Subject: Soccer humanoid for our walking research

Hello,

We are a university robotics group. We need a two-legged walking humanoid robot, to play soccer and to study gaits in which the legs swing naturally. Partner labs will share the design, so we expect four robots a year.

It should stand about 1.2 m tall, be no wider than 550 mm with its arms hanging, and weigh 17 kg, so that one person can lift it. It walks at 0.5 m/s on indoor carpet for 30 minutes per charge. We budget 250 W on average. Our chargers take seven-cell lithium packs (25.9 V).

For stepping and kicking, each thigh must swing at least 80° forward and 25° back, and each knee must fold 100°. The legs must yield when a foot strikes the ground. Our controller must read hip and knee torque in steps of 0.1 N m or finer, and the load at four places under each foot. The robot carries nothing.

Our software runs on an EPIC board (165 x 115 mm) with two PC/104 cards stacked on it. Our vision code expects two camera modules, 16 mm in diameter, set 60 mm apart.

It will fall, often backward, and must not land on its motors. A red stop button must cut the drives while the computer stays on. Releasing the button must not restart them.

Parts and bought units should stay under 30,000 euros per robot. The builder is a prototype workshop with general machining, sheet-metal work and welding. It has the usual outside suppliers for castings, composites, moulded and printed plastics, springs, circuit boards and finishes.

Please send us a design with your reasons.

Kind regards,
The walking robots group

**Design reasoning**

**What the legs must bear**

The mass estimate comes to about 19.5 kg: torso and pelvis 9.0, hips 2 x 1.5, thighs 2 x 2.5, shins 2 x 0.5, feet 2 x 0.45, arms and head 0.5. I size the joints for that, 191 N, and not for the 17 kg we want.

- Knee, on one leg bent 40°: the knee stands 82 mm off the hip-ankle line, so 191 x 0.082 = 16 N m.
- Hip pitch, straight leg held level: about 7 N m.
- Hip roll, on one leg: 9.5 kg at 67 mm, 1.5 kg at 134 mm and 3.45 kg at 202 mm make 15 N m.
- Ankle, all weight on the toe edge: 191 x 0.158 = 30 N m.

**1. Hips and knees that yield and measure torque**

A stiff geared joint with a torque sensor measures well, but each foot strike goes straight into the gears. I put springs between gearmotor and joint, so one element yields and measures.

Each thigh holds two 60 W brushed gearmotors. A 30 mm drum pulls a 60 mm pulley through 2 mm steel ropes, with a tension spring in each branch. Two springs of 78 N/mm at 30 mm radius give 2 x 78,000 x 0.03² = 140 N m/rad. One of the joint encoder's 30,000 counts is then 0.03 N m.

The 2:1 rope stage also keeps the gearhead small. It may give 12 N m, and 12 x 2 x 0.92 = 22 N m reaches the joint; 9 N m is continuous. Without the rope stage I need the 42 mm gearhead, at 720 g per drive against 560 g.

The springs are preloaded to about 505 N. At 22 N m the branches pull about 870 and 140 N, so neither goes slack. The spring is good for 1,060 N and the rope breaks at 2.4 kN. Those are static limits; how many steps the springs last, and the ropes on their 30 mm drums, is to be tested.

The hip's 130° moves 68 mm of rope. The hip drum therefore sits low in the thigh and the knee drum high, which gives both springs room to travel.

**2. Ankles driven from the torso**

A 450 g motor at mid-shin adds 0.45 x 0.367² = 0.06 kg m² to a swinging leg whose shin and foot have about 0.18. I put both ankle motors in the torso and pull a 50 mm heel lever by a rope in a PTFE-lined sheath. A rope only pulls, so a compression spring lifts the toes.

The drive gives 8 N m continuous and 21 N m peak, with a third of the pull allowed for sheath friction. That carries the whole weight up to 110 mm ahead of the ankle, not on the toe edge. Ankle roll is unpowered: two springs centre it and rubber buffers end it at 15°.

**3. Hip yaw and roll**

Roll uses a 42 mm gearhead, 285:1, for 15 N m continuous and 22 N m peak. Standing on one leg uses all of the continuous rating, so the motor's heat has to be measured there.

Yaw uses a 26 mm gearmotor for 6 N m, 8 N m peak. Turning the body on one leg at 10 rad/s², with about 0.33 kg m² round that leg's yaw axis, asks 3.3 N m. Each leg's yaw bearings are 84 mm apart, so 22 N m loads them with 262 N. Two slanting struts hold the lower brace sideways and a stirrup holds it fore and aft.

**4. Torso, head and arms within 550 mm**

The two shoulder gearmotors are 120 mm long and lie end to end between blocks 264 mm apart. With hanging arms the robot is 488 mm wide. The shoulders give 12 N m peak, or 31 N at a tip 382 mm below the axis; the arms only balance.

The computer faces a window in the chest. Behind it, one 3 mm aluminium sheet carries twelve amplifiers and spreads their heat. Two small servos pan and tilt the head, whose camera seats are 60 mm apart.

**5. Materials and processes for four a year**

At this volume no mould or casting pattern pays within the price aim. The covers are sintered nylon, mostly 1.6 mm thick, and need no tools. To keep the price down I also leave out strain-wave gears and torque sensors; brushed motors with planetary heads do the work.

- Bent sheet is 5052, which folds without cracking.
- Brackets, shin tubes and lightly loaded plates are 6061.
- Keyed hubs and highly loaded frame parts are 7075. A 4 mm key on a 12 mm shaft at 22 N m presses its hub with 3,670 N on 1.5 x 12 mm, or 204 MPa, too near 6061's yield.
- Shafts are 42CrMo4.

**6. Power, stopping and leads**

The 25.9 V, 6 Ah pack holds 155 Wh; half an hour at 250 W takes 125 Wh. A second pack, of three cells, feeds computer and sensors; it needs a charger that takes three. The stop button drops a latch relay, which only the start button pulls in again, and also takes the amplifiers' enable. A radio stop on the torso's top has a contact in series with each of the button's two; both open when its signal is lost, too.

The legs' leads leave the torso floor and hang in a loop behind each hip. Those for knee, ankle and foot are clamped to the thigh, and those that go on to the shin loop again at the knee. The ankle sheaths stand in free bows.

**Making**

- Laser-cut, some bent: torso sheets, board rack, waist plates, thigh faces, foot struts.
- Milled: pelvis, hip blocks and links, thigh plates, knee and ankle parts. Where one part holds two bearing seats, both are cut in one set-up.
- Turned: shafts, drums, pulleys, spring guides.
- Sintered nylon: covers, camera bar, pack tray, rope keepers.
- Bought: gearmotors, amplifiers, computer, radio stop, bearings, series and heel springs, encoders, packs.

**Assembly and service**

1. Build each foot, then the shin with its springs.
2. Stack the knee on its shaft, then build the thigh from its inner plate outward. Lay and tension the ropes before the faces go on.
3. Put the waist sides with the yaw drives on the pelvis beam, then fit the hip blocks between beam and brace. Add the waist's front and back, torso floor, electronics and shoulders, and close the torso.
4. Pin each leg to its roll shaft. Lay the made-up ankle ropes in sideways through slits.
5. Fit the head, thigh covers, belt and arms, then the chest covers.

Both packs come out through a hatch in the back, held by four screws.

**Check against the brief**

- Height about 1.2 m: met, 1,198 mm standing and about 1,205 mm with straight legs.
- Width 550 mm: met, 488 mm.
- Mass 17 kg: missed, about 19.5 kg. The twelve gearmotors and the packs make up about 7.5 kg of it. Leaving out both shoulder motors would save only 2 x 0.45 = 0.9 kg, so I ask you: will 19.5 kg do, lifted by two people?
- 0.5 m/s on indoor carpet: to be tested. Hip and knee reach 335°/s.
- 30 minutes at 250 W and 25.9 V: met by a new pack, which then gives 80% of its charge; an aged one may fall short, and must be replaced once it holds under 125 Wh. The three-cell pack holds 24 Wh and gives 22.5 + 0.8 x 11.1 = 31 W, or 16 Wh before converter losses. Your chargers take seven cells, so I ask you: can you charge three as well? The real walking power is to be tested.
- Thigh 80° forward, 25° back: met. The stops are at 100° and 30°, but with the foot straight ahead the cover meets the belt past 90°, so the controller stops there.
- Knee 100°: met, 120°.
- Legs that yield: met at hip and knee by the springs while the knee is bent. A straight leg lands on its rubber pads alone, and that shock is to be tested. The controller therefore lands each foot with the knee bent 20°. The knee then stands 41.5 mm off the hip-ankle line. Held there, it needs 191 x 0.0415 = 8 N m for the whole weight, within its 9 N m continuous. At the 22 N m peak the springs have let it fold 22 / 140 rad = 9° further: the leg has sunk 8 mm, the knee stands 60 mm off the line, and the foot carries 22 / 0.060 = 370 N. The springs then hold 22² / (2 x 140) = 1.7 J, and the sinking weight alone brings 191 x 0.008 = 1.5 J, so the foot must be set down almost without speed. Whether the gait does that, and what the gears bear beyond the peak, is to be tested. How naturally the leg then still swings is to be worked out.
- Torque steps of 0.1 N m: met at hip pitch and knee, 0.03 N m. Hip roll and yaw have no springs, so their torque isn't measured. It would take torque sensors, which I left out for their price, so I ask you: is hip pitch enough? Accuracy with rope friction and gear backlash is to be tested.
- Four loads under each foot: met on a hard floor, by four 440 N film sensors. Their pads stand only 3 mm out of the frame, so deep carpet may carry part of the load past them. Try this on your carpet; if it does, the pads must be thicker.
- EPIC board, two cards, cameras 60 mm apart: met, with standoffs for the 165 x 115 mm board and both cards, and 16 mm camera seats 30 mm either side of the middle.
- Backward falls: missed. A guard reaches about 20 mm past the roll motors, which covers a fall straight back. One turned to the side can still reach a motor, so the guard must be widened to cover both at every yaw angle, and set further back to clear them with the feet straight. Its width and its room beside the legs, their leads and the ankle sheaths are to be worked out. The guard's strength is to be tested.
- Stop button: met by the circuit as designed; to be tested on the built boards.
- Four a year: met; no piece needs a mould.
- 30,000 euros: not costed; all parts and bought units must be priced before release. Brushed motors, planetary gears and tool-free covers serve it.

Trade-offs I accept:

- No joint has a brake, so the robot folds without power. Since 19.5 kg then drops beside whoever pressed the stop, each shoulder block has an eye with a 12 mm hole for an overhead line, used whenever someone is within reach. With 50 mm of slack and an elastic tail of 6 N/mm, the jerk is 191 + √(191² + 2 x 6 x 191 x 50) = 580 N. Should one block take it all, and pass it on only by its two M3 screws in the chest and back plates, each screw carries 290 N: 58 MPa in its core, and 290 / (3 x 2) = 48 MPa on the 2 mm back plate, under a third of 5052's yield. The line is to come with the robot, but isn't in the model yet. A bar must keep it clear of the head, and a 3 m cord must open its two snap shackles from out of reach. In free play the radio stop takes the button's place.
- The knee gives 9 N m continuously, so it can stand on one leg bent 40°, at 16 N m, only briefly.
- One ankle can't raise the whole weight on to its toes, and the arms can't lift the robot.
- The roll motors meet if the feet turn out by more than 40° in all; the controller prevents it.
- The toe-lifting spring is sized for the stride and would tire if often worked from stop to stop. How often play does so must be worked out, and the spring redrawn for lower stress if need be.

**Open points**

The model that follows has neither the wider guard nor the overhead line yet.

- The guard, the overhead line and the pricing hold up its release.
- So do your answers on mass, hip torque and the charger.

design.py (build123d, millimetres) builds the pieces and their assembly, and ends with product, the parts list, where each made piece names the folder of its shop programs. Its other words: bodies: what moves as one, the first standing still; joins: how the copies of a body hold; joints: a tree, each at 0 in the pose drawn; stops: copies that meet at the end of a range; loops: pins that close a linkage; couples: gears, screws, belts and cables; springs: their two ends; cables: drawn only; order: each copy with the way it comes from, and how far; show: about six seconds of the product at work; yearly: how many are made in a year; spec: the ratings, loads, sizes and flows of such a product; drives: what moves each axis; tools: tool points with their payload; balances: it walks, flies, swims or balances. Part 1 of 6:

FILE: design.py
"""TUlip, a 1.2 m soccer humanoid with series elastic legs. It faces -y; its left side is +x."""

from collections import defaultdict, namedtuple
from math import acos, asin, atan2, cos, degrees, dist, pi, radians, sin, sqrt, tan

from build123d import *


# ---- Skeleton and stance
HIP_SPAN, ROLL_HEIGHT = 134, 561  # between the yaw axes; roll axes over the floor
HIP_DROP, HIP_OUT = 30, 68  # from the roll axis to the middle of the thigh on the pitch axis
THIGH, SHIN = 255, 225
ANKLE_HEIGHT, ANKLE_DROP = 58, 20  # pitch axis over the floor; roll axis under it
TOE_OUT, THIGH_LEAN = 14, 7
HIP_RANGE, KNEE_RANGE, ANKLE_SWING, ANKLE_ROLL = (-100, 30), (0, 120), 35, 15  # from the straight leg to the stops
SHIN_LEAN = degrees(acos((ROLL_HEIGHT - HIP_DROP - ANKLE_HEIGHT - THIGH * cos(radians(THIGH_LEAN))) / SHIN))
PELVIS_HEIGHT, CHEST_HEIGHT = 624, 737  # top of the pelvis beam; lower edge of the chest plate
SHOULDER = (163, -14, 225)  # over the chest plate's lower edge
ARM_SPLAY, ELBOW_KINK, UPPER_ARM, FOREARM = 8.5, 5, 219, 170
NECK_Y, TILT_HEIGHT = -10, 350
YAW_X = HIP_SPAN / 2

# ---- Holes and fits
PITCH = {2: 0.4, 2.5: 0.45, 3: 0.5, 4: 0.7, 5: 0.8, 6: 1}  # ISO metric coarse
CLEARANCE = {2: 2.4, 2.5: 2.9, 3: 3.4, 4: 4.5}
CLINCH_HOLE = 4.2  # self-clinching M3 nuts and standoffs
LEAD = 0.4  # lead-in of seats, bores and shaft ends
PRESS = 0.03  # interference of pressed pins
BEARING_GRIP = 0.01  # N7 seats; journals are k5
SLIP = 0.02  # play of pinned hubs, taken off the shaft
SKIN = 1.6  # wall of the sintered covers

# ---- Bought units
Bearing = namedtuple("Bearing", "bore outside width split grip", defaults=[BEARING_GRIP])
YAW_BEARING, ROLL_BEARING = Bearing(25, 37, 7, 28.8), Bearing(20, 32, 7, 23.8)  # 6805, 6804
LEG_BEARING, SMALL_BEARING = Bearing(12, 28, 8, 17.1), Bearing(8, 16, 5, 10.6)  # 6001, 688 and F688
DRUM_BEARING, BEARING_FLANGE = Bearing(15, 24, 5, 17.9, -SLIP), (18, 1.1)  # 6802, which slides in an H7 seat; the flange of F688
ARM_BEARING = Bearing(20, 32, 10, 23.8)  # 3804: two rows, which take the arm's tilting moment
Gearmotor = namedtuple("Gearmotor", "gear gear_length can can_length pilot circle screw shaft shaft_length key")
MOTOR_26 = Gearmotor(26, 40, 26, 49, 13, 19, 3, 6, 17, 2)
MOTOR_32 = Gearmotor(32, 43, 30, 68, 21, 26, 3, 8, 19, 3)
MOTOR_42 = Gearmotor(42, 60, 30, 68, 25, 35, 4, 12, 28, 4)
TAIL, PILOT_HEIGHT, KEY_RISE = 9, 2, {2: 1, 3: 1.4, 4: 1.8, 5: 2.3}  # motor encoder; centring boss; DIN 6885 hub keyways
ANGLE_HEAD, ANGLE_WIDTH, ANGLE_SHAFT, ANGLE_HOLES = 34, 32, 13, (22, 20)  # right-angle head on the thigh drives
ENCODER_D, ENCODER_H, ENCODER_RECESS, ENCODER_TAB, ENCODER_BORE = 24, 10, 3.5, 17, 6
SERVO, SERVO_NOSE, HORN_D, HORN_H, HORN_CIRCLE = (20, 34, 23), 9.5, 16, 3, 12
SERVO_HOLES = [(x, y) for x in (-8, 8) for y in (7.5, -22.5)]
COUPLING_D, COUPLING_LENGTH, COUPLING_PIN, COUPLING_SET = 18, 36, 7.5, 29
BASE_T = 2.5  # mounting plates of the amplifiers and the inertial unit
AMPLIFIER, AMPLIFIER_HOLES = (46, 55, 15), [(-17, -24), (17, 24)]
COMPUTER, COMPUTER_HOLES = (165, 115), (155, 105)  # EPIC
CARD, CARD_HOLES, CARD_PITCH, CARD_X = (96, 90), [(-42.9, -40), (-42.9, 40), (42.9, -36.2), (42.9, 37.5)], 15, -18  # PC/104
LAMINATE = 1.6
INERTIAL, INERTIAL_HOLES = (38, 53, 21), [(-14, -22), (14, 22)]
RADIO, RADIO_HOLES = (76, 36, 18), [(34, 0), (-34, 0)]
MOTOR_PACK, LOGIC_PACK = (150, 90, 42), (76, 26, 34)
CAMERA_D, CAMERA_LENGTH, LENS_D = 16, 16, 14  # M12 x 0.5 lens
GROMMET_WALL, GROMMET_LIP, LOOM_CLAMP = 1, 0.8, (30, 10, 10)
SWITCH_RIM, SWITCH_CUT, SWITCH_DEPTH, SWITCH_TABS, SWITCH_POLE = (21, 15, 2), (19.2, 13), 20, (0, 7), 3.4  # rocker switch; depth over its tabs
NETWORK_THREAD, NETWORK_DEPTH, START_THREAD, START_DEPTH = 8, 13, 12, 20
SHROUD_D, SHROUD_HEIGHT, SHROUD_WALL = 48, 33, 2.5  # stands 3.5 over the stop button
END_PLUG, PLUG_THREAD, ROPE_BALL, ROPE_WAY = 7, 6, 4.8, 2.4  # a spring's screw-in plugs; a rope's ball passes their thread, but not a hollow screw's bore
ADJUSTER_LENGTH, ADJUSTER_OUT, LOCK_NUT, ANCHOR_HEAD = 22, 9.7, (10, 3), (8, 2.5)  # hollow screws that hold a rope in a spring
KEY, KEY_LENGTH, KEY_SEAT = 4, 16, 2.5  # DIN 6885 A on a 12 mm shaft
STOP_KEY, STOP_KEY_LENGTH, STOP_KEY_SEAT = 5, 20, 3  # DIN 6885 A on a 14 mm shaft
SLEEVE_D, SLEEVE_BORE, SLEEVE_LENGTH, WASHER = 10, 6, 6, (9, 3.2, 0.8)  # buffers of the ankle's stops; ISO 7093
BUFFER_D, BUFFER_BORE, BUFFER_PIN, BUFFER_LENGTH = 16, 7.8, 8, 23  # of the hip's and the knee's stops, stretched on to their pins: 6 and 4 MPa under 22 N m
HOME_SWITCH, HOME_HOLE, HOME_GAP, HOME_NOTCH = (4, 20), 4.1, 0.5, (6, 2.5)  # inductive; it finds the end of a notch, so wide and deep, in the shaft
WAVE_SPRING = (15.6, 12.8, 1.5)  # outside, bore and fitted height
FORK_END, FORK_SLOT, FORK_SHOULDER, FORK_PIN, GUIDE_THREAD = 10, (5, 12.5), 16, 5, 5  # fork ends; lengths from the pin
POST_LENGTH, POST_GROOVE = 20, 17.5  # spring posts
TIP_D, TIP_SOCKET, FOOT_AMPLIFIER = 18, 2, (20, 30, 5)  # the ball's socket ends so far past its centre

# ---- Torso: heights count from the chest plate's lower edge
CHEST_FOOT, CHEST_WIDEST, CHEST_TOP = (52, 0), (157, 181), (146, 245)
FRONT, CHEST_T = -60, 3
BACK, BACK_T = 90, 2
INSIDE = (FRONT + CHEST_T, BACK - BACK_T)
DEPTH, MIDDLE = INSIDE[1] - INSIDE[0], sum(INSIDE) / 2
SLOPE = degrees(atan2(CHEST_WIDEST[1], CHEST_WIDEST[0] - CHEST_FOOT[0]))
WINDOW_FOOT, WINDOW_TOP, WINDOW_R = (30, 34), (56, 216), 9
PANE_T, PANE_LAP, PANE_SCREWS = 2, (14, 5), [(43, 70), (62, 200)]
WALL_T, BEND_R = 2, 2
TOP_FLANGE, TOP_SCREW_Z, TOP_SCREWS = 23, 230, (-92, 0, 92)
SIDE_SPAN, SIDE_INSET, SIDE_SCREWS, SIDE_SCREW_IN = (26, 205), 1, (50, 142), 11.5  # along and inside the slope
SIDE_FLANGE, SIDE_EAR, SIDE_NOTCH = 10, (24, 19), (64, 40)
FLOOR_Z, FLOOR_T, FLOOR_HALF, FLOOR_SCREW = 14, 6, 56, 28
LOOM_SLOT, LOOM_SLOT_AT = (20, 28), (42, 49.5)
BLOCK_X, BLOCK_T, BLOCK_Z, BLOCK_SCREW_Z = 132, 12, (188, 243), 199  # shoulder blocks
BLOCK_WINDOW, BLOCK_BOSS = (39, 78, 195, 236), (35, 3)
LINE_EYE, LINE_EYE_R, LINE_EYE_HOLE = (12, 257), 11, 12  # for an overhead line: y and height
SPREADER_Y, SPREADER_T, SPREADER_R = 3, 3, 4
SPREADER_FOOT, SPREADER_KNEE, SPREADER_TOP = (74, 56), 142, 240
SPREADER_FLANGE, SPREADER_SCREWS = (190, 24), [(22, 200), (22, 230)]
SPREADER_SLOT, SPREADER_SLOT_AT, SPREADER_TAB = (14, 26), (103, 137), 5.5
AMPLIFIER_ROWS, AMPLIFIER_PITCH = [(3, 86), (4, 148), (5, 210)], 48  # count and height
COMPUTER_Z, COMPUTER_RISE = 146, 7
INERTIAL_AT, LOGIC_PACK_AT, MOTOR_PACK_Z = (-104, 178), (90.6, 174.5), 117
RADIO_AT, RADIO_LEAD = (-66, 62), (-118, 60)  # on the torso's top; where its leads go in
RADIO_SCREWS = [(RADIO_AT[0] + x, RADIO_AT[1] + y) for x, y in RADIO_HOLES]
TRAY_WALL, TRAY_EAR, TRAY_EAR_T, TRAY_PAD, PACK_PLAY = 1.6, 11, 8, 2, 0.5
TRAY_SCREWS, FOAM_SQUEEZE = [(20, 65), (15, 169.5)], 1 / 3
HATCH_PLAY, HATCH_INSET, HATCH_REACH, HATCH_TONGUE = 1, 21, 124, 30  # round the packs; from the slopes; past the power board's plug; for the stop button
LID_LAP, LID_TAB, LID_SCREWS = 3, (12, 10), [(45, 65.5), (50, 218.3)]
BAY_DEPTH, LEAD_BAY_TOP, PACK_LEAD_Z, LOGIC_LEAD_Z = 36, 145, 108, 200  # bays at the motor pack's ends; where each pack's lead leaves it
RACK_Y, RACK_Z, RACK_FLANGE, RACK_SCREWS = 45.5, (170, 232), (193, 18), [(33, 200), (33, 225)]  # carries both boards, facing the hatch
RACK_RAIL, RACK_WINDOWS = 12, [(-113, -3), (23, 63), (77, 119)]
BOARD_Z, BOARD_RISE, BOARD_INSET = 201, 5, 4
POWER_BOARD, POWER_BOARD_X, LOGIC_BOARD, LOGIC_BOARD_X = (132, 58), -58, (62, 58), 43
POWER_PLUGS = {"pack": (41, -13), "stop": (-41.5, 23), "switch": (-32.5, 23), "start": (-50.5, 23), "neck": (-38, -24), "radio": (42, 18)}  # on the board, seen from behind
ROW_PLUGS, XH_PITCH, VH_PITCH = [(16.5, -7.5), (-1, -7.5), (-18.5, -7.5)], 2.5, 3.96  # one for each row of amplifiers
SWITCH_PLUG_SPAN = 2 * VH_PITCH  # the main switch has the outer poles of a three-way plug, the computer a two-way one
XT60, PACK_PLUG = (7.2, 15.4, 4), (12, 14, 6)  # sockets that lie on the board: pitch, pins to mouth, and height of the poles
LOGIC_PLUGS = {"pack": (-16, -23), "computer": (17, -15), "switch": (2, -13), "amplifiers": (-13, 24), "stop": (0, 24), "radio": (22, 14)}
STOP_Z, STOP_HOLE, VENT, VENTS_AT = 200, 16.2, (38, 4), [(54, z) for z in (190, 198, 206)]
CONTROLS_X, SWITCH_Z, START_Z, NETWORK_Z = 119, 205, 182, 160
ANKLE_MOTOR, BRACKET_T, BRACKET_HALF, BRACKET_SCREW = (18, 66, 38), 6, 46, 38
SUPPORT_T, SUPPORT_SCREW, SUPPORT_FOOT, SUPPORT_WALL = 6, 41, 11, 2.5  # houses both ankle drums and carries their far ends
STAY_Z, STAY_LENGTH = 52, 60  # standoff between heat spreader and bracket
CHEST_SCREWS = [(x, TOP_SCREW_Z) for x in TOP_SCREWS] + [(s * x, z) for s in (1, -1) for x, z in [
    (FLOOR_SCREW, FLOOR_Z + FLOOR_T / 2), (BLOCK_X + BLOCK_T / 2, BLOCK_SCREW_Z),
    *((CHEST_FOOT[0] + along * cos(radians(SLOPE)) - (SIDE_INSET + SIDE_SCREW_IN) * sin(radians(SLOPE)),
       along * sin(radians(SLOPE)) + (SIDE_INSET + SIDE_SCREW_IN) * cos(radians(SLOPE))) for along in SIDE_SCREWS)]]
AMPLIFIER_PLACES = [((k - (count - 1) / 2) * AMPLIFIER_PITCH, z) for count, z in AMPLIFIER_ROWS for k in range(count)]

# ---- Waist and pelvis: heights count from the top of the pelvis beam
WAIST_HALF, WAIST_HEIGHT, WAIST_WINDOW, WAIST_BUMP = 52, CHEST_HEIGHT - PELVIS_HEIGHT, (23, 9, 104), 13
WAIST_BACK, WAIST_SIDE_T = 31, 6
WAIST_TOP, WAIST_SIDE_X, WAIST_LAP = WAIST_HEIGHT + FLOOR_Z, WAIST_HALF - WAIST_SIDE_T / 2, 1
WAIST_SCREWS_Y, WAIST_SCREWS_Z = (-44, 23), (22, 102)
TRUSS_WINDOW, TRUSS_BAR, TRUSS_BAYS = (27, 14, 120), 4, 3
BEAM_HALF, BEAM_HEIGHT = 90, 28
BEAM_HOLES = [(0, -4), (YAW_X, -21), (-YAW_X, -21)]  # in the front, for a carrying frame
BEAM_WEB, BEAM_WALL, BEAM_RIB, BEAM_WINDOW = 8, 7, 10, (26, -40, 18)
YAW_MOTOR_Z, CLAMP_Z, CLAMP_T, CLAMP_REACH = 51, 83, 8, 21
YAW_PLATE_T, YAW_PLATE_HOLE = 6, 10  # takes the gearhead's torque by its face screws
CLAMP_HALF, CLAMP_SCREW, CLAMP_SLIT, CLAMP_EAR = 22, 17.5, 3, 7
COUPLING_Z = 8
BRACE_Z, BRACE_T, BRACE_END, BRACE_NOSE, BRACE_SINK = -114, 7, 10.5, 22, 2.5
STRUT_D, STRUT_TOP, STRUT_FOOT = 10, (39, -16), (15, BRACE_Z + BRACE_T / 2)
STRUT_FLAT, STRUT_FLAT_LENGTH, STRUT_END = 7, 24, 6
STRUT_LENGTH, BRACE_FRONT = dist(STRUT_TOP, STRUT_FOOT), FRONT + BEAM_WALL + STRUT_FLAT
STIRRUP_Y, STIRRUP_LEG, STIRRUP_FOOT = (-43, -5), (-4.5, 2), 8  # stands behind the struts; its legs from their centre lines
STIRRUP_TOP_SCREWS, STIRRUP_FOOT_SCREWS = [(36, -35), (36, -13)], [(9, -29), (9, -12)]
STIRRUP_PIN, STIRRUP_TOP_PIN, STIRRUP_FOOT_PIN = (5, 16), (36, -24), (8, -20.5)  # locate the brace under the beam

# ---- Hip: origin where the yaw and roll axes cross, x outward
BARREL_R, BARREL_HALF, BARREL_LIP = 20, 22, 2
CROWN, KEEL = (13, 30), (8, -30)  # half width and height of the bosses for the yaw shafts
ROLL_FLANGE, ROLL_FLANGE_T, ROLL_SCREW, ROLL_PLATE_T = 45, 7, 18, 5
YAW_SPIGOT, YAW_SPIGOT_LENGTH, YAW_STUB, YAW_STUB_TOP = 16, 12, 10, 87
PIVOT_LENGTH, PIVOT_PROUD = 9, 1  # the lower bearing stands so far out of the brace
YAW_HOME_Z, ROLL_HOME_Y = 48.5, 11
ROLL_HUB, ROLL_SHAFT_BORE, ROLL_KEYED = (-37, -23), 15, 26
ROLL_ARM_X, ROLL_ARM_Z, ROLL_ARM_BACK = (20, 30.5), (-43, -10), 13
HIP_SEAT, HIP_GRIP, HIP_COLLAR, HIP_WAIST = 18, 0.02, 2, 14  # the hip shaft's length and interference in the link

# ---- Thigh: origin on the hip pitch axis, x outward
THIGH_DEPTH, THIGH_BOX, THIGH_LUG, THIGH_SKIRT = 44, (-17, -192), 19, 2
THIGH_HALF = 37
PLATE_T, PLATE_SKIN, FACE_T = 9, 2, 2
PLATE_X = THIGH_HALF - PLATE_T
FACE_WINDOWS, FACE_WINDOW_HALF = [(-27, -48), (-72, -125), (-149, -181)], 16
FACE_EYE, FACE_EYE_AT = 4, (25, -137)  # a small hole near either edge
PLATE_SLOTS, PLATE_SLOT = (-76, -146), (18, 20)  # heights; width and distance from the middle
PLATE_RING, PLATE_RING_AT, PLATE_RING_HOLE = 30, (-17, -48), 6.5  # a ring of lightening holes
POCKET_HALF, POCKET_Z, PAD_Y, DRUM_BOSS = 41.5, (-25, -183), 34, 15.5
DRIVE_X, DRIVE_Y, HIP_DRUM_Z, KNEE_DRUM_Z = 3, 17, -166, -44
BRIDGE_SCREW, BRIDGE_SINK, THIGH_FLOOR_T, THIGH_FLOOR_SCREW, FACE_SCREWS = 6, 2.5, 8, 39, (-22, 12)
THIGH_WINDOW, BRIDGE_WINDOW, ROPE_NOTCHES, ROPE_NOTCH, CHEEK_SINK = (14, 68), (28, 10), (30.5, -20), 8, 4.2
COVER_SCREWS, COVER_FLOOR, TAB_TURN = [(0, -110), (20, -168)], 4, 40  # the encoders' tabs are turned aside from the stop pins
THIGH_CLAMPS, CLAMP_X = [-22, -137], 8
CHEEK_X, CHEEK_T, CHEEK_HALF, CHEEK_HUB, CHEEK_SCREW = 12, 9, 28, 17, 11
ROPE, ROPE_X, DRUM_D, PULLEY_D = 2, 24, 30, 60  # 7 x 49 wires, breaks at 2.4 kN; pitch diameters
RIM, RIM_RISE, GROOVE, DRUM_LANES = 8, 2.5, 2.2, (2.2, 5.8)  # each rope has a groove of its own on the drum; the rims stand over its ball
PULLEY_RIM, PULLEY_LANE, PULLEY_HUB, PULLEY_LENGTH, PULLEY_SET, KEYED_BOSS = 6.5, 2.5, 22, 18, 13, 15.5
PULLEY_HOLES, PULLEY_HOLE, PULLEY_HOLE_CIRCLE = 8, 11, 40
DRUM_POCKET, PULLEY_POCKET, POCKET_DEPTH, PULLEY_ANCHOR = 5.2, 5.5, 3.75, 12  # each swaged ball lies in a pocket drilled into the rim
KEEPER_GAP, KEEPER_WALL, KEEPER_TIP, KEEPER_LUG = 0.7, 1.4, 6.5, (15, 4, 10)  # a keeper passes a rim closer than a rope is thick
HIP_KEEPER_SCREW, HIP_KEEPER_FOOT, KNEE_KEEPER_SCREW, KNEE_KEEPER_LUG = (30, -15), 3, (15, 44), 2.5
DRUM_RELIEF, FLOOR_RELIEF = (17, 21), 2  # for a drum and its keeper: from and width; depth in the floor
STOP_HUB, STOP_LEVER_LENGTH, STOP_DOG, HIP_STOP_R = 24, 22, (10, 26), 25.5  # the dog's width and reach
HORN, CHEEK_WINDOW = (8, 2, 38), (8, 19, 47)  # the knee head's horn: rear face, front of its tip, height; half width, from and to
CROSS_PIN, YAW_PIN, GAP, HIP_FLOAT, ROLL_FLOAT = 5, 4, 0.5, 0.3, 0.2  # spring pins in drilled holes
DRUM_LENGTH, DRUM_X = RIM + GAP + DRUM_BEARING.width, DRIVE_X + ANGLE_WIDTH / 2 + GAP
DRUM_ROOM, PULLEY_ROOM = (d / 2 + RIM_RISE + KEEPER_GAP for d in (DRUM_D, PULLEY_D))
Spring = namedtuple("Spring", "wire outer coils free fitted")
SERIES_SPRING = Spring(3.5, 17, 8, 37.5, 44)  # 78 N/mm; 507 N as fitted, 874 and 140 N under 22 N m
HEEL_SPRING = Spring(3.5, 17, 6, 31.5, 32.5)  # 104 N/mm
RETURN_SPRING = Spring(2.2, 15.5, 18, 103, 75)  # shot-peened; pushes the heel lever down: 5.6 N/mm, 158 N as fitted
ROLL_SPRING = Spring(1.6, 11, 20, 42, 57)  # 4 N/mm; stays taut at every angle of the ankle

# ---- Shin: origin on the knee axis
TUBE, TUBE_WALL, TUBE_TOP, TUBE_FOOT = 30, 2, -40, 20 - SHIN
TRUSS_ZONES, TRUSS_STILE, TRUSS_WEB = [(-54, -124, 3), (-147, -190, 2)], 4, 3  # from, to, diagonals
PLUG, PLUG_LENGTH, PLUG_SHOULDER = TUBE - 2 * TUBE_WALL - 0.2, 14, 3
STOP_BAR_D, STOP_BAR_Z = 12, 92 - SHIN
STOP_BAR_STEPS, STOP_BAR_FLAT, GUIDE_Y, GUIDE_HOLE = [(20, 36), (16, 57)], 13, 27, 7  # behind the shin: diameters and their ends
ROPE_SLIT = 3  # lets a made-up rope into the tapped hole of a sheath adjuster

# ---- Ankle and foot: origin on the ankle pitch axis
FORK_GAP, POST_Y, POST_Z = 18, 2.5, 27
CROSS_WIDTH, CROSS_HUB, CROSS_HALF, CROSS_FIN = 17, 7, 17.5, 4.5
HEEL_LEVER, GUIDE_LEVER, LEVER_R, CROSS_SET = (50, -4), (28, -2), 5, 5.5  # pins of the heel spring and of the return spring's guide
PIN_FLAT, CROSS_PLAY, SPACER_BORE = (15, 0.5), 0.05, 8.1  # length and depth of the flat for a set screw; end play at each spacer
ROLL_BUFFER = (12, 2)  # on each strut; the ankle fork meets it at the end of the roll
FOOT_HALF, TOE, HEEL, FOOT_RAIL, FOOT_LAND = 70, -158, 62, 7, 32
PAD, PAD_T, PAD_OUT, SOLE_T, FOOT_BAR, FOOT_BAR_SCREW = (16, 24), 6, 3, 5, 10, 34
PAD_RIM, PAD_PLAY, SENSOR_T, SENSOR_LEAD = 2, 0.1, 0.5, (9.5, 2.5)  # each pad stands in a pocket, whose walls take the traction off its sensor
SOLE_TOP = PAD_OUT + SOLE_T - ANKLE_HEIGHT
FOOT_BLOCK_HALF, FOOT_LUG, FOOT_LUG_R, FOOT_BASE = 13, (18, 25), 11, (-42, -30)
FOOT_SCREWS, FOOT_POST_Y = (-18, 9), -8  # the post stands ahead of the ankle, so that the roll springs help to lift the toes
RIB_T, RIB_R, RIB_TOP, RIB_END = 5, 7, -19, 10  # the struts of one side are one bent strip
RIB_WINGS = [(-26, 16, 126), (22, 60, 56)]  # where each leaves the block, its splay and its length
RIB_SEAT, RIB_SCREWS_IN = 24, (13, 18)

# ---- Arm: origin on the shoulder axis
HUB_D, HUB_FACE, HUB_SCREW, HUB_SET = 24, 156, 8, 149.5
HUB_DOWEL = 6  # so much of each dowel stands in the hub
HOME_LUG, HOME_X = (10, 23, 31), 151  # holds the home switch under the hub: width, from and to
LINK_T, LINK_WIDTH, LINK_LENGTH, LINK_SLOT, LINK_SOCKET = 14, 24, 58, (6, -15, -36), 18
ARM_TUBE, ARM_WALL = 8, 1.5
ELBOW_D, ELBOW_END, ELBOW_LENGTH, ELBOW_SOCKET, ARM_PIN = 17, 13, 28, 11, 3

# ---- Neck and head: origin on the tilt axis
NECK_D, NECK_WALL, NECK_SPIGOT, NECK_SOCKET = 7, 1, 12, 18
SNOUT_TOP, SNOUT_FOOT, SNOUT_FRONT = (21.5, 2), (12, -49), (-22, -14)  # half width and height; front face at both
EYE_AT, EYE = (30, 22), (12, 11, 15.5)  # centre; half sizes
EAR_AT, EAR_LEAN, STALK_D, STALK_IN = (39, 42), 27, 5, 14
STALK_Y, EYE_ARM_Y = (-6, 4), (-3.5, 9)
EAR_SECTIONS = [(0, 23, -13, 8), (47, 17.5, -19, 8), (72, 11, -3, 6)]  # height, half width, front, back
YOKE_T, YOKE_R, BRIDGE_AT, BRIDGE_D = 3, 9, (14.5, 10), 5

# ---- Covers
PANEL_SECTIONS = [((35, 11), (77, 16), 10), ((57, 148), (107, 148), 38), ((72, 257), (125, 247), 12)]  # inner, outer, depth
PANEL_PADS, HOOK_PAD = [(72, 96), (90, 196)], (22, 30, 2)
COLLAR_FOOT, COLLAR_TOP, COLLAR_BACK, COLLAR_SCREW = (14.5, 170, 7), (22.5, 256, 12), -37, (14, -45)  # half width, height, depth
ARM_SECTIONS = [(-200, -8.5, 16, -16, 18), (-38, -8.5, 28, -22, 24), (17, -4, 21, -16, 17)]  # height, x from, to, y from, to
ARM_FORKS, FORK_WALL, FORK_HEIGHT = (-100, -185), 1.2, 8
ARM_SCREWS, BOSS_D, BOSS_FLOOR = (-20, -31), 10, 2.5
BELT_HALF, BELT_FRONT, BELT_BACK, BELT_Z, BELT_BEVEL = 100, -78, 14, (-31, 17), (12, 27)
BELT_SCREWS, GUARD_SCREWS = (-46, -24), [(16, 6), (-16, -20)]
GUARD_HALF = 28.5
GUARD_PROFILE = [(-61, 30), (-101, 30), (-105, 26), (-105, -33), (-85, -127), (-68, -146), (-61, -146)]
TAIL_HALF, TAIL_WALL, TAIL_FLANGE, TAIL_SCREW = 27, 2.5, (54, 3), 36  # behind the pelvis
TAIL_PROFILE = [(34, -8), (164, -24), (164, -84), (176, -84), (184, 0), (180, 10), (34, 28)]
COVER_SECTIONS = [(-284, -46, 53, -88), (-185, -52, 52, -88), (-78, -52, 52, -88), (22, -45, 45, -64)]  # height, x from, to, front
COVER_BEVEL, COVER_VISOR = (21, 25), -37
COVER_EDGE = [(-24, -284), (17, -245), (40, -185), (72, -95), (26, 22)]  # rear edge, seen from the side
COVER_SCOOP = [(1, 30), (-21, -54), (-35, -71), (-60, -86)]
CAP_T, CAP_BACK = 1.5, -52


# ================================================================ Features that recur

def on(point, normal, x=None):
    """A place on a face: z leaves the face at the point."""
    return Plane(origin=point, z_dir=normal, x_dir=x).location


def level(z):
    return Plane.XY.offset(z)


def front_plane(y):
    return Plane.XZ.offset(-y)


def side_plane(x):
    return Plane.YZ.offset(x)


def both(*points):
    """The points and their mirror images in x."""
    return [(s * p[0], *p[1:]) for s in (1, -1) for p in points]


def corners(width, height, x=0, y=0):
    return [(x + a * width / 2, y + b * height / 2) for a in (-1, 1) for b in (-1, 1)]


def polar(radius, angle):
    return Vector(radius * cos(radians(angle)), radius * sin(radians(angle)))


def ring_of(diameter, count=4, start=45):
    return [(diameter / 2 * cos(radians(start + k * 360 / count)), diameter / 2 * sin(radians(start + k * 360 / count))) for k in range(count)]


X, Y, Z = Vector(1, 0, 0), Vector(0, 1, 0), Vector(0, 0, 1)
Hub = namedtuple("Hub", "x y r")


class Outline(BaseSketchObject):
    """A closed outline, anticlockwise, through corners (x, y), rounded corners (x, y, r) and round each Hub."""

    def __init__(self, *nodes, mode=Mode.ADD):
        points = []
        for k, node in enumerate(nodes):
            if isinstance(node, Hub):
                ends = [(nodes[k - 1], 1), (nodes[(k + 1) % len(nodes)], -1)]
                a, b = (atan2(p[1] - node.y, p[0] - node.x) + s * acos(node.r / dist(p[:2], node[:2])) for p, s in ends)
                arc = [Vector(node.x + node.r * cos(t), node.y + node.r * sin(t)) for t in (a, a + (b - a) % radians(360) / 2, b)]
                points.append((arc, 0))
            else:
                points.append(([Vector(*node[:2])], node[2] if len(node) > 2 else 0))
        runs = []
        for k, (run, r) in enumerate(points):
            if r:
                u, v = (points[k - 1][0][-1] - run[0]).normalized(), (points[(k + 1) % len(points)][0][0] - run[0]).normalized()
                half = acos(u.dot(v)) / 2
                run = [run[0] + u * (r / tan(half)), run[0] + (u + v).normalized() * (r / sin(half) - r), run[0] + v * (r / tan(half))]
            runs.append(run)
        edges = [Edge.make_three_point_arc(*run) for run in runs if len(run) == 3]
        edges += [Edge.make_line(a[-1], b[0]) for a, b in zip(runs, runs[1:] + runs[:1]) if (a[-1] - b[0]).length > 1e-6]
        super().__init__(Face(Wire(edges)), mode=mode)


def symmetric(*nodes):
    """The nodes of the right half, bottom to top, and their mirror images."""
    return [*nodes, *(Hub(-n.x, n.y, n.r) if isinstance(n, Hub) else (-n[0], *n[1:]) for n in reversed(nodes) if n[0])]


class Window(Outline):
    """A rectangle between two widths and two heights."""

    def __init__(self, x0, x1, y0, y1, r=0, mode=Mode.SUBTRACT):
        (x0, x1), (y0, y1) = sorted((x0, x1)), sorted((y0, y1))
        super().__init__((x0, y0, r), (x1, y0, r), (x1, y1, r), (x0, y1, r), mode=mode)


def truss_windows(half, start, end, bays, web, radius, hand=1):
    """The triangles that a zigzag of diagonals leaves between two stiles."""
    step = (end - start) / bays
    shy = web / 2 * dist((0, 0), (2 * half, step)) / (2 * half) * (1 if step > 0 else -1)  # half a diagonal, measured upright
    tip = half - 2 * half * shy / step
    triangles = []
    for k in range(bays + 1):
        s, z = hand * (-1) ** k, start + k * step
        low, high = (z - step + shy if k else z), (z + step - shy if k < bays else z)
        triangles.append([(s * tip, z, radius), (-s * half, low, radius), (-s * half, high, radius)])
    return triangles


class Block(BasePartObject):
    """A box between its limits."""

    def __init__(self, x0, x1, y0, y1, z0, z1, mode=Mode.ADD):
        low = (min(x0, x1), min(y0, y1), min(z0, z1))
        super().__init__(Solid.make_box(abs(x1 - x0), abs(y1 - y0), abs(z1 - z0), Plane(low)), mode=mode)


class Turned(BasePartObject):
    """A half section (radius, z) revolved about z."""

    def __init__(self, *section, mode=Mode.ADD):
        points = [(r, 0, z) for k, (r, z) in enumerate(section) if dist((r, z), section[k - 1]) > 1e-6]
        super().__init__(Solid.revolve(Face(Wire.make_polygon(points)), 360, Axis.Z), mode=mode)


class Barrel(Turned):
    """A cylinder from z0 to z1, with a chamfer at either end."""

    def __init__(self, d, z0, z1, low=0, high=0, mode=Mode.ADD):
        super().__init__((0, z0), (d / 2 - low, z0), (d / 2, z0 + low), (d / 2, z1 - high), (d / 2 - high, z1), (0, z1), mode=mode)


class Bore(Turned):
    """A hole down from z = 0 in steps (diameter, depth), with a 90 degree lead-in, and a drill's point if it is blind."""

    def __init__(self, *steps, lead=0, point=False, above=0):
        r = steps[0][0] / 2
        section, top = [(0, above), (r + lead, above), (r + lead, 0)], lead
        for d, depth in steps:
            section += [(d / 2, -top), (d / 2, -depth)]
            top = depth
        super().__init__(*section, (0, -top - point * steps[-1][0] / 2 / tan(radians(59))), mode=Mode.SUBTRACT)


def Tapped(size, depth):
    """A blind tapped hole; the core hole runs three pitches deeper."""
    return Bore((size, depth), (size - PITCH[size], depth + 3 * PITCH[size]), point=True)


def Clear(size, depth):
    return Bore((CLEARANCE[size], depth))


def Sunk(size, depth):
    """A clearance hole countersunk for ISO 10642."""
    return Bore((CLEARANCE[size], depth), lead=(2.24 * size - CLEARANCE[size]) / 2)


def seat_size(bearing):
    return round(bearing.outside - bearing.grip, 2)


def Seat(bearing, through):
    """A bored seat whose shoulder bears on the outer ring only."""
    return Bore((seat_size(bearing), bearing.width), (round(bearing.outside + bearing.split) // 2, through), lead=LEAD)


def CrossHole(d, length):
    """A hole along the place's z, as far to one side as to the other."""
    return Barrel(d, -length / 2, length / 2, mode=Mode.SUBTRACT)


def Keyway(motor, z0, z1):
    return Block(0, motor.shaft / 2 + KEY_RISE[motor.key], -motor.key / 2, motor.key / 2, z0, z1, mode=Mode.SUBTRACT)


def keyseats(*middles):
    """Seats for the keys of a leg shaft, on its +x side."""
    with BuildPart(mode=Mode.PRIVATE) as seats:
        with BuildSketch(side_plane(LEG_BEARING.bore / 2 - KEY_SEAT)):
            with Locations(*[(0, z) for z in middles]):
                SlotOverall(KEY_LENGTH, KEY, rotation=90)
        extrude(amount=KEY, dir=X)
    return seats.part


def HubKeyway(length):
    """Down from z = 0, on the +x side of a bore for a leg shaft."""
    return Block(0, LEG_BEARING.bore / 2 + KEY_RISE[KEY], -KEY / 2, KEY / 2, -length, 0, mode=Mode.SUBTRACT)


def home_notch(radius, z, way):
    """On that side of a shaft along z. It ends on the centre line, so that the home switch reads on which side of zero the joint stands."""
    width, depth = HOME_NOTCH
    with BuildPart(mode=Mode.PRIVATE) as notch:
        with BuildSketch(Plane(way * (radius - depth) + Z * z, Z.cross(way), way)):
            SlotCenterPoint((radius, 0), (width / 2, 0), width)
        extrude(amount=depth)
    return notch.part


def pockets(diameter, *places):
    """The mouths of the ball pockets in a rope wheel, each at an angle and a z."""
    return [on(polar(diameter / 2 + RIM_RISE, angle) + Z * z, polar(1, angle)) for angle, z in places]


def spoke(angle):
    """A direction across a leg's axis, counted from the rear toward the top."""
    return Y.rotate(Axis.X, angle)


class Faceted(BasePartObject):
    """A ruled loft through polygons."""

    def __init__(self, sections, mode=Mode.ADD):
        super().__init__(Solid.make_loft([Wire.make_polygon(points) for points in sections], ruled=True), mode=mode)


def bevelled(z, x0, x1, y0, y1, bevel, inset=0):
    """A level section whose two front corners are bevelled; inset gives the room inside a wall."""
    x0, x1, y0, y1 = x0 + inset, x1 - inset, y0 + inset, y1 - inset
    a, b = (v * (1 - 0.58 * inset * 2 / sum(bevel)) for v in bevel)
    return [(x0 + a, y0, z), (x1 - a, y0, z), (x1, y0 + b, z), (x1, y1, z), (x0, y1, z), (x0, y0 + b, z)]


def channel(half, height, wall, radius):
    """The section of a bent channel that lies on its web."""
    return symmetric((half, 0, radius + wall), (half, height), (half - wall, height), (half - wall, wall, radius))


# ================================================================ Torso

TORSO_OUTLINE = symmetric(CHEST_FOOT, (*CHEST_WIDEST, 20), (*CHEST_TOP, 8))


def make_chest_plate():
    with BuildPart() as plate:
        with BuildSketch():
            Outline(*TORSO_OUTLINE)
            Outline(*symmetric((*WINDOW_FOOT, WINDOW_R), (*WINDOW_TOP, WINDOW_R)), mode=Mode.SUBTRACT)
        extrude(amount=-CHEST_T)
        with Locations(*CHEST_SCREWS):
            Sunk(3, CHEST_T)
        with Locations(*both(*PANE_SCREWS)):
            Bore((3, CHEST_T))
    return plate.part


def make_window_pane():
    wide, high = PANE_LAP
    with BuildPart() as pane:
        with BuildSketch():
            Outline(*symmetric((WINDOW_FOOT[0] + wide, WINDOW_FOOT[1] - high, WINDOW_R), (WINDOW_TOP[0] + wide, WINDOW_TOP[1] + high, WINDOW_R)))
        extrude(amount=-PANE_T)
        with Locations(*both(*PANE_SCREWS)):
            Clear(3, PANE_T)
    return pane.part


def board_holes(size, x=0, z=0):
    return corners(size[0] - 2 * BOARD_INSET, size[1] - 2 * BOARD_INSET, x, z)


def slope_x(z, inset):
    """Of the line that runs so far inside the torso's slope."""
    return CHEST_FOOT[0] + z / tan(radians(SLOPE)) - inset / sin(radians(SLOPE))


def slope_z(x, inset):
    return (x - slope_x(0, inset)) * tan(radians(SLOPE))


def pack_room(play):
    """The limits in x and z of the motor pack, which lies, and of the logic pack, which stands beside it."""
    return [(x - width / 2 - play, x + width / 2 + play, z - height / 2 - play, z + height / 2 + play)
            for (x, z), (width, height) in (((0, MOTOR_PACK_Z), MOTOR_PACK[:2]), (LOGIC_PACK_AT, LOGIC_PACK[1::-1]))]


def hatch_outline():
    """Seen from behind. It lays bare both packs with their leads and plugs, and the blade fuses."""
    (_, half, foot, tongue), (_, left, _, top) = pack_room(HATCH_PLAY)
    right, left = ([(s * half, foot, 1), (s * half, slope_z(half, HATCH_INSET)), (s * x, slope_z(x, HATCH_INSET)), (s * x, top, 1), (s * HATCH_TONGUE, top, 5), (s * HATCH_TONGUE, tongue, 5)]
                   for s, x in ((1, HATCH_REACH), (-1, left)))
    return right + left[::-1]


BOARD_HOLES = board_holes(POWER_BOARD, -POWER_BOARD_X, BOARD_Z) + board_holes(LOGIC_BOARD, -LOGIC_BOARD_X, BOARD_Z)  # seen from behind
LID_HOLES, TRAY_HOLES = both(*LID_SCREWS), both(*TRAY_SCREWS)


def make_back_plate():
    """Seen from behind."""
    with BuildPart() as plate:
        with BuildSketch():
            Outline(*TORSO_OUTLINE)
            Outline(*hatch_outline(), mode=Mode.SUBTRACT)
            with Locations((-CONTROLS_X, SWITCH_Z)):
                Rectangle(SWITCH_CUT[1], SWITCH_CUT[0] + 0.2, mode=Mode.SUBTRACT)
        extrude(amount=-BACK_T)
        with Locations(*CHEST_SCREWS, *TRAY_HOLES):
            Clear(3, BACK_T)
        with Locations(*LID_HOLES):
            Bore((CLINCH_HOLE, BACK_T))
        with Locations((0, STOP_Z)):
            Bore((STOP_HOLE, BACK_T))
        for z, size in ((START_Z, START_THREAD), (NETWORK_Z, NETWORK_THREAD)):
            with Locations((-CONTROLS_X, z)):
                Bore((size + 0.2, BACK_T))
    return plate.part


def make_hatch_lid():
    with BuildPart() as lid:
        with BuildSketch():
            Outline(*hatch_outline())
            offset(amount=LID_LAP)
            with Locations(*LID_HOLES):
                RectangleRounded(*LID_TAB, 2)
            with Locations(*both(*VENTS_AT)):
                SlotOverall(*VENT, mode=Mode.SUBTRACT)
        extrude(amount=-BACK_T)
        with Locations(*LID_HOLES):
            Clear(3, BACK_T)
    return lid.part


NECK_LEAD_Y, NECK_LEAD_HOLE = 30, 12


def make_torso_top():
    """Lies on its web; the flanges hang down in the robot."""
    half = BLOCK_X - GAP
    with BuildPart() as top:
        with BuildSketch(side_plane(-half)):
            Outline(*channel(DEPTH / 2, TOP_FLANGE, WALL_T, BEND_R))
        extrude(amount=2 * half, dir=X)
        with Locations(*[on((x, s * DEPTH / 2, CHEST_TOP[1] - TOP_SCREW_Z), s * Y) for x in TOP_SCREWS for s in (1, -1)]):
            Bore((CLINCH_HOLE, WALL_T))
        with Locations(on((0, NECK_Y - MIDDLE, 0), -Z)):
            Bore((HORN_D + 1, WALL_T))
        with Locations(on((0, NECK_LEAD_Y - MIDDLE, 0), -Z), on((-RADIO_LEAD[0], RADIO_LEAD[1] - MIDDLE, 0), -Z)):  # x points to the robot's right
            Bore((NECK_LEAD_HOLE, WALL_T))
        with Locations(*[on((x, NECK_Y + y - MIDDLE, 0), -Z) for x, y in SERVO_HOLES]):
            Clear(2, WALL_T)
        with Locations(*[on((x, y - MIDDLE, 0), -Z) for x, y in both(COLLAR_SCREW) + [(-x, y) for x, y in RADIO_SCREWS]]):
            Bore((CLINCH_HOLE, WALL_T))
    return top.part


def make_torso_side():
    """x runs up the slope and z into the torso; the notch lets the yaw motor through."""
    start, end = SIDE_SPAN
    ears = [(along + s * SIDE_EAR[0] / 2, z, r) for along in reversed(SIDE_SCREWS)
            for s, z, r in ((1, SIDE_FLANGE, 2), (1, SIDE_EAR[1], 4), (-1, SIDE_EAR[1], 4), (-1, SIDE_FLANGE, 2))]
    with BuildPart() as wall:
        with BuildSketch(side_plane(start)):
            Outline(*channel(DEPTH / 2, SIDE_EAR[1] + 1, WALL_T, BEND_R))
        extrude(amount=end - start, dir=X)
        with BuildSketch(front_plane(0)):
            Outline((start, -1), (end, -1), (end, SIDE_FLANGE), *ears, (start, SIDE_FLANGE))
        extrude(amount=DEPTH, both=True, mode=Mode.INTERSECT)
        with BuildSketch():
            Window(0, start + SIDE_NOTCH[1], -SIDE_NOTCH[0] / 2, SIDE_NOTCH[0] / 2, 6, mode=Mode.ADD)
        extrude(amount=WALL_T, mode=Mode.SUBTRACT)
        with Locations(*[on((x, s * DEPTH / 2, SIDE_SCREW_IN), s * Y) for x in SIDE_SCREWS for s in (1, -1)]):
            Bore((CLINCH_HOLE, WALL_T))
    return wall.part


ANKLE_ROPE = (ANKLE_MOTOR[0] + DRUM_D / 2, ANKLE_MOTOR[1] + BRACKET_T + GAP + DRUM_LANES[1])


def make_torso_floor():
    notch, relief = YAW_X - MOTOR_26.can / 2 - 1, MOTOR_26.can / 2
    with BuildPart() as floor:
        with BuildSketch():
            Outline(*symmetric((FLOOR_HALF, INSIDE[0], 3), (FLOOR_HALF, -relief), (notch, -relief / 2), (notch, relief / 2), (FLOOR_HALF, relief), (FLOOR_HALF, INSIDE[1], 3)))
            with Locations(*both(LOOM_SLOT_AT)):
                SlotOverall(*LOOM_SLOT[::-1], rotation=90, mode=Mode.SUBTRACT)
            Window(-BEAM_WINDOW[0], BEAM_WINDOW[0], BEAM_WINDOW[1], ANKLE_MOTOR[1] - 8, 6)
            for x, y in both(ANKLE_ROPE):
                Window(x - ROPE_SLIT / 2, x + ROPE_SLIT / 2, y, BACK)
        extrude(amount=FLOOR_T)
        with Locations(*[(x, y, FLOOR_T) for y in WAIST_SCREWS_Y for x in (WAIST_SIDE_X, -WAIST_SIDE_X)], *both((BRACKET_SCREW, ANKLE_MOTOR[1] + BRACKET_T / 2, FLOOR_T))):
            Clear(4, FLOOR_T)
        with Locations(*both((*ANKLE_ROPE, FLOOR_T))):
            Bore((6, FLOOR_T))
        with Locations(*[on((x, y, FLOOR_T / 2), s * Y) for x in (FLOOR_SCREW, -FLOOR_SCREW) for y, s in zip(INSIDE, (-1, 1))]):
            Tapped(3, 7)
    return floor.part


def make_shoulder_block(s):
    """Origin on the shoulder axis, on the face that takes the gearhead; x points back on the left side, z outward."""
    y0, z0 = SHOULDER[1:]
    depth, top, (width, near, far) = ARM_BEARING.width, BLOCK_T + BLOCK_BOSS[1], HOME_LUG
    eye, rise, edge = s * (LINE_EYE[0] - y0), LINE_EYE[1] - z0, BLOCK_Z[1] - z0
    with BuildPart() as block:
        with BuildSketch() as outline:
            Window(s * (INSIDE[0] - y0), s * (INSIDE[1] - y0), BLOCK_Z[0] - z0, BLOCK_Z[1] - z0, 2, mode=Mode.ADD)
            Outline((eye - LINE_EYE_R, edge - 1), (eye + LINE_EYE_R, edge - 1), Hub(eye, rise, LINE_EYE_R))
            fillet([v for v in outline.vertices() if abs(v.Y - edge) < 0.01 and abs(v.X - eye) < LINE_EYE_R + 1], 5.5)
            Window(*(s * (y - y0) for y in BLOCK_WINDOW[:2]), *(z - z0 for z in BLOCK_WINDOW[2:]), 6)
        extrude(amount=BLOCK_T)
        with BuildSketch(level(BLOCK_T)):
            Outline((-width / 2, -far, 1), (width / 2, -far, 1), Hub(0, 0, BLOCK_BOSS[0] / 2))
        extrude(amount=BLOCK_BOSS[1])
        with BuildSketch(level(top)):
            Window(1 - width / 2, width / 2 - 1, -near, 1 - far, 1, mode=Mode.ADD)
        extrude(amount=HOME_X + 3.5 - BLOCK_X - top)
        with Locations(on((0, 1 - far, HOME_X - BLOCK_X), -Y)):
            Bore((HOME_HOLE, far - near))
        with Locations((eye, rise, BLOCK_T)):
            Bore((LINE_EYE_HOLE, BLOCK_T), lead=1)
        with Locations((0, 0, top)):
            Bore((seat_size(ARM_BEARING), depth), (ARM_BEARING.split + 3, depth + GAP), (MOTOR_32.pilot, top), lead=LEAD)
        with Locations(*[(x, y, top - depth) for x, y in ring_of(MOTOR_32.circle)]):
            Bore((5.9, 2), (CLEARANCE[3], top - depth))
        with Locations(*[(s * (y - y0), z - z0, BLOCK_T) for y, z in SPREADER_SCREWS + RACK_SCREWS]):
            Sunk(3, BLOCK_T)
        with Locations(*[on((s * (y - y0), BLOCK_SCREW_Z - z0, BLOCK_T / 2), s * way * X) for y, way in zip(INSIDE, (-1, 1))]):
            Tapped(3, 7)
    return block.part


def make_left_shoulder_block():
    return make_shoulder_block(1)


def make_right_shoulder_block():
    return make_shoulder_block(-1)

def make_heat_spreader():
    """Carries the computer on z = 0 and the amplifiers on the other face; the flanges point back."""
    web = BLOCK_X - SPREADER_T - SPREADER_R
    with BuildPart() as spreader:
        with BuildSketch():
            Outline(*symmetric((SPREADER_TAB, STAY_Z - SPREADER_TAB, 5), (SPREADER_TAB, SPREADER_FOOT[1], 2), (*SPREADER_FOOT, 6), (web, SPREADER_KNEE, 10), (web, SPREADER_TOP)))
            with Locations(*both(SPREADER_SLOT_AT)):
                SlotOverall(*SPREADER_SLOT[::-1], rotation=90, mode=Mode.SUBTRACT)
        extrude(amount=-SPREADER_T)
        with BuildSketch(front_plane(SPREADER_FLANGE[0])):
            Outline(*[(x, -z, *r) for x, z, *r in channel(BLOCK_X, SPREADER_FLANGE[1], SPREADER_T, SPREADER_R)])
        extrude(amount=SPREADER_TOP - SPREADER_FLANGE[0], dir=Y)
        with Locations(*[(x - a, z + b) for x, z in AMPLIFIER_PLACES for a, b in AMPLIFIER_HOLES],
                       *[(INERTIAL_AT[0] + a, INERTIAL_AT[1] + b) for a, b in INERTIAL_HOLES]):
            Bore((3, SPREADER_T))
        with Locations(*corners(*COMPUTER_HOLES, 0, COMPUTER_Z)):
            Bore((CLINCH_HOLE, SPREADER_T))
        with Locations((0, STAY_Z)):
            Clear(4, SPREADER_T)
        with Locations(*[on((s * BLOCK_X, z, SPREADER_Y - y), s * X) for y, z in SPREADER_SCREWS for s in (1, -1)]):
            Bore((3, SPREADER_T))
    return spreader.part


def make_board_rack():
    """Seen from behind; it spans from one shoulder block to the other, and its flanges point forward."""
    web, (foot, top) = BLOCK_X - SPREADER_T - SPREADER_R, RACK_Z
    with BuildPart() as rack:
        with BuildSketch():
            Outline(*symmetric((web, foot, 3), (web, top)))
            for x0, x1 in RACK_WINDOWS:
                Window(-x0, -x1, foot + RACK_RAIL, top - RACK_RAIL, 5)
        extrude(amount=-SPREADER_T)
        with BuildSketch(front_plane(RACK_FLANGE[0])):
            Outline(*[(x, -z, *r) for x, z, *r in channel(BLOCK_X, RACK_FLANGE[1], SPREADER_T, SPREADER_R)])
            Window(-web, web, -SPREADER_T, 0)
        extrude(amount=top - RACK_FLANGE[0], dir=Y)
        with Locations(*BOARD_HOLES):
            Bore((CLINCH_HOLE, SPREADER_T))
        with Locations(*[on((s * BLOCK_X, z, y - RACK_Y), s * X) for y, z in RACK_SCREWS for s in (1, -1)]):
            Bore((3, SPREADER_T))
    return rack.part


def make_ankle_motor_bracket():
    """Stands on y = 0; z points back."""
    x, _, z = ANKLE_MOTOR
    height = z - FLOOR_Z - FLOOR_T
    with BuildPart() as bracket:
        with BuildSketch():
            Outline(*symmetric((BRACKET_HALF, 0), (BRACKET_HALF, 2 * height + 2, 12)))
        extrude(amount=BRACKET_T)
        with Locations(*both((x, height, BRACKET_T))):
            Bore((MOTOR_32.pilot, BRACKET_T), lead=LEAD)
            with Locations(*ring_of(MOTOR_32.circle)):
                Sunk(3, BRACKET_T)
        with Locations((0, STAY_Z - FLOOR_Z - FLOOR_T, BRACKET_T)):
            Sunk(4, BRACKET_T)
        with Locations(*both((SUPPORT_SCREW, height, BRACKET_T))):
            Clear(4, BRACKET_T)
        with Locations(*[on((s * BRACKET_SCREW, 0, BRACKET_T / 2), -Y) for s in (1, -1)]):
            Tapped(4, 9)
    return bracket.part


SUPPORT_RISE = RIM + 2 * GAP


def make_drum_support():
    """Stands on the bracket's back at z = 0; its screws have play, so that it settles on the drums' bearings before they are drawn up.
    With the floor its walls keep slack ropes on the drums. A ball is put in through a lower corner, with the drum turned past the end of its swing."""
    x, foot, top = ANKLE_MOTOR[0], FLOOR_Z + FLOOR_T + GAP - ANKLE_MOTOR[2], DRUM_ROOM + SUPPORT_WALL
    with BuildPart() as support:
        with BuildSketch():
            Outline(*symmetric((x + 2, foot, 6), (x + DRUM_D / 2 + ROPE, -SUPPORT_FOOT / 2 - GAP, 6), Hub(SUPPORT_SCREW, 0, SUPPORT_FOOT / 2), (x + DRUM_BEARING.outside / 2, top, x)))
        extrude(amount=SUPPORT_RISE + SUPPORT_T)
        with BuildSketch():
            with Locations(*both((x, 0))):
                Circle(DRUM_ROOM)
                Window(-x / 2, x / 2, -top, 0, mode=Mode.ADD)
            Rectangle(x / 2, x)
        extrude(amount=SUPPORT_RISE, mode=Mode.SUBTRACT)
        with Locations(*[on(p, -Z) for p in both((x, 0, SUPPORT_RISE))]):
            Seat(DRUM_BEARING, SUPPORT_T)
        with Locations(*[on(p, -Z) for p in both((SUPPORT_SCREW, 0, 0))]):
            Bore((4, SUPPORT_RISE + SUPPORT_T))
    return support.part


def make_motor_pack_tray():
    """Holds both packs behind the hatch, at z = 0. Finger and thumb reach the motor pack's ends in two bays; its leads rise through the right one, whose wall lines the hatch's edge."""
    (inner, outer), inset = (pack_room(PACK_PLAY + wall) for wall in (0, TRAY_WALL)), HATCH_INSET + 0.2
    depths, end, ledge = [pack[2] + TRAY_PAD for pack in (MOTOR_PACK, LOGIC_PACK)], inner[0][1], outer[1][2]

    def bay(s, inset, top):
        return [(s * end, slope_z(end, inset)), (s * slope_x(top, inset), top), (s * end, top)][::s]

    with BuildPart() as tray:
        for room, depth in zip(outer, depths):
            with BuildSketch():
                Window(*room, TRAY_WALL, mode=Mode.ADD)
            extrude(amount=depth + TRAY_WALL)
        with BuildSketch():
            Outline(*bay(1, inset, ledge + TRAY_WALL))
            Outline(*bay(-1, inset, LEAD_BAY_TOP))
        extrude(amount=BAY_DEPTH + TRAY_WALL)
        with BuildSketch():
            Outline(*bay(-1, inset, LEAD_BAY_TOP))
        extrude(amount=0.2 - BACK_T)
        with BuildSketch():
            with Locations(*TRAY_HOLES):
                RectangleRounded(TRAY_EAR, TRAY_EAR + 1, 1)
        extrude(amount=TRAY_EAR_T)
        for room, depth in zip(inner, depths):
            Block(*room, -BACK_T, depth, mode=Mode.SUBTRACT)
        with BuildSketch(level(-BACK_T)):
            Outline(*bay(1, inset + TRAY_WALL, ledge))
            Outline(*bay(-1, inset + TRAY_WALL, LEAD_BAY_TOP))
        extrude(amount=BACK_T + BAY_DEPTH, mode=Mode.SUBTRACT)
        Block(outer[1][0], inner[1][0], LOGIC_LEAD_Z - 12, LOGIC_LEAD_Z + 8, 0, depths[1] / 2, mode=Mode.SUBTRACT)
        with BuildSketch(Pos(0, MOTOR_PACK_Z, depths[0])):
            with GridLocations(end * 0.62, 0, 3, 1):
                RectangleRounded(end / 2, MOTOR_PACK[1] * 0.6, 4)
        extrude(amount=TRAY_WALL, mode=Mode.SUBTRACT)
        with Locations(*[(*p, TRAY_EAR_T) for p in TRAY_HOLES]):
            Bore((2.3, TRAY_EAR_T))
    return tray.part


PACK_FOAM = round((TRAY_PAD + BACK_T) / (1 - FOAM_SQUEEZE))


def make_pack_pad(pack):
    """Drawn as cut; the pack squeezes it by a third."""
    with BuildPart() as pad:
        with BuildSketch():
            RectangleRounded(pack[0] - 4, pack[1] - 4, 3)
        extrude(amount=PACK_FOAM)
    return pad.part


def make_motor_pack_pad():
    return make_pack_pad(MOTOR_PACK)


def make_logic_pack_pad():
    return make_pack_pad(LOGIC_PACK)


def make_board(size):
    with BuildPart() as board:
        with BuildSketch():
            Rectangle(*size)
            with Locations(*board_holes(size)):
                Circle(1.6, mode=Mode.SUBTRACT)
        extrude(amount=LAMINATE)
    return board.part


def make_power_board():
    return make_board(POWER_BOARD)


def make_logic_supply_board():
    return make_board(LOGIC_BOARD)


# ================================================================ Waist and pelvis

def make_waist_front():
    half, foot, top = WAIST_WINDOW
    with BuildPart() as plate:
        with BuildSketch():
            Window(-WAIST_HALF - WAIST_LAP, WAIST_HALF + WAIST_LAP, 0, WAIST_HEIGHT, mode=Mode.ADD)
            Window(-half, half, foot, top, 2)
            with Locations((0, foot - 2)):
                Circle(WAIST_BUMP)
            Window(-half, half, -WAIST_BUMP, 0)
        extrude(amount=-CHEST_T)
        with Locations(*both(*[(WAIST_SIDE_X, z) for z in WAIST_SCREWS_Z])):
            Sunk(3, CHEST_T)
    return plate.part


def make_waist_truss():
    with BuildPart() as truss:
        with BuildSketch():
            Window(-WAIST_HALF - WAIST_LAP, WAIST_HALF + WAIST_LAP, 0, WAIST_TOP, mode=Mode.ADD)
            for triangle in truss_windows(*TRUSS_WINDOW, TRUSS_BAYS, TRUSS_BAR, 1.5):
                Outline(*triangle, mode=Mode.SUBTRACT)
        extrude(amount=-CHEST_T)
        with Locations(*both(*[(WAIST_SIDE_X, z) for z in WAIST_SCREWS_Z])):
            Clear(3, CHEST_T)
    return truss.part


def make_waist_side():
    """x points back, y up; the thickness lies evenly about z = 0."""
    front, half = INSIDE[0], (WAIST_BACK - INSIDE[0]) / 2
    with BuildPart() as side:
        with BuildSketch():
            Window(front, WAIST_BACK, 0, WAIST_TOP, mode=Mode.ADD)
            with Locations((front + half, 0)):
                for foot, top in ((16, YAW_PLATE_Z - 8), (YAW_PLATE_Z + 8, CLAMP_Z - 9), (CLAMP_Z + 9, WAIST_TOP - 16)):
                    Window(14 - half, half - 14, foot, top, 4)
        extrude(amount=WAIST_SIDE_T / 2, both=True)
        with Locations(*both((CLAMP_SCREW, CLAMP_Z, 0), (CLAMP_SCREW, YAW_PLATE_Z, 0))):
            CrossHole(CLEARANCE[4], WAIST_SIDE_T)
        with Locations(*[on((y, z, 0), s * Y) for y in WAIST_SCREWS_Y for z, s in ((0, -1), (WAIST_TOP, 1))]):
            Tapped(4, 9)
        with Locations(*[on((y, z, 0), s * X) for z in WAIST_SCREWS_Z for y, s in ((front, -1), (WAIST_BACK, 1))]):
            Tapped(3, 7)
    return side.part


def make_yaw_motor_clamp():
    """Origin on the motor's axis, x outward."""
    foot, hub = WAIST_HALF - YAW_X, MOTOR_26.gear / 2 + 4
    with BuildPart() as clamp:
        with BuildSketch():
            Outline((foot, -CLAMP_HALF, 1), (0, -CLAMP_HALF, 4), (hub - 3, -CLAMP_EAR - 4, 6), (hub - 3, -CLAMP_EAR, 1.5), (CLAMP_REACH, -CLAMP_EAR, 1),
                    (CLAMP_REACH, CLAMP_EAR, 1), (hub - 3, CLAMP_EAR, 1.5), (hub - 3, CLAMP_EAR + 4, 6), (0, CLAMP_HALF, 4), (foot, CLAMP_HALF, 1))
            Circle(MOTOR_26.gear / 2, mode=Mode.SUBTRACT)
            Window(0, CLAMP_REACH, -CLAMP_SLIT / 2, CLAMP_SLIT / 2)
        extrude(amount=CLAMP_T / 2, both=True)
        with Locations(on((CLAMP_BOLT, CLAMP_EAR, 0), Y)):
            Bore((CLEARANCE[3], CLAMP_EAR), (3, 2 * CLAMP_EAR))
        with Locations(*[on((foot, y, 0), -X) for y in (CLAMP_SCREW, -CLAMP_SCREW)]):
            Tapped(4, 8)
    return clamp.part
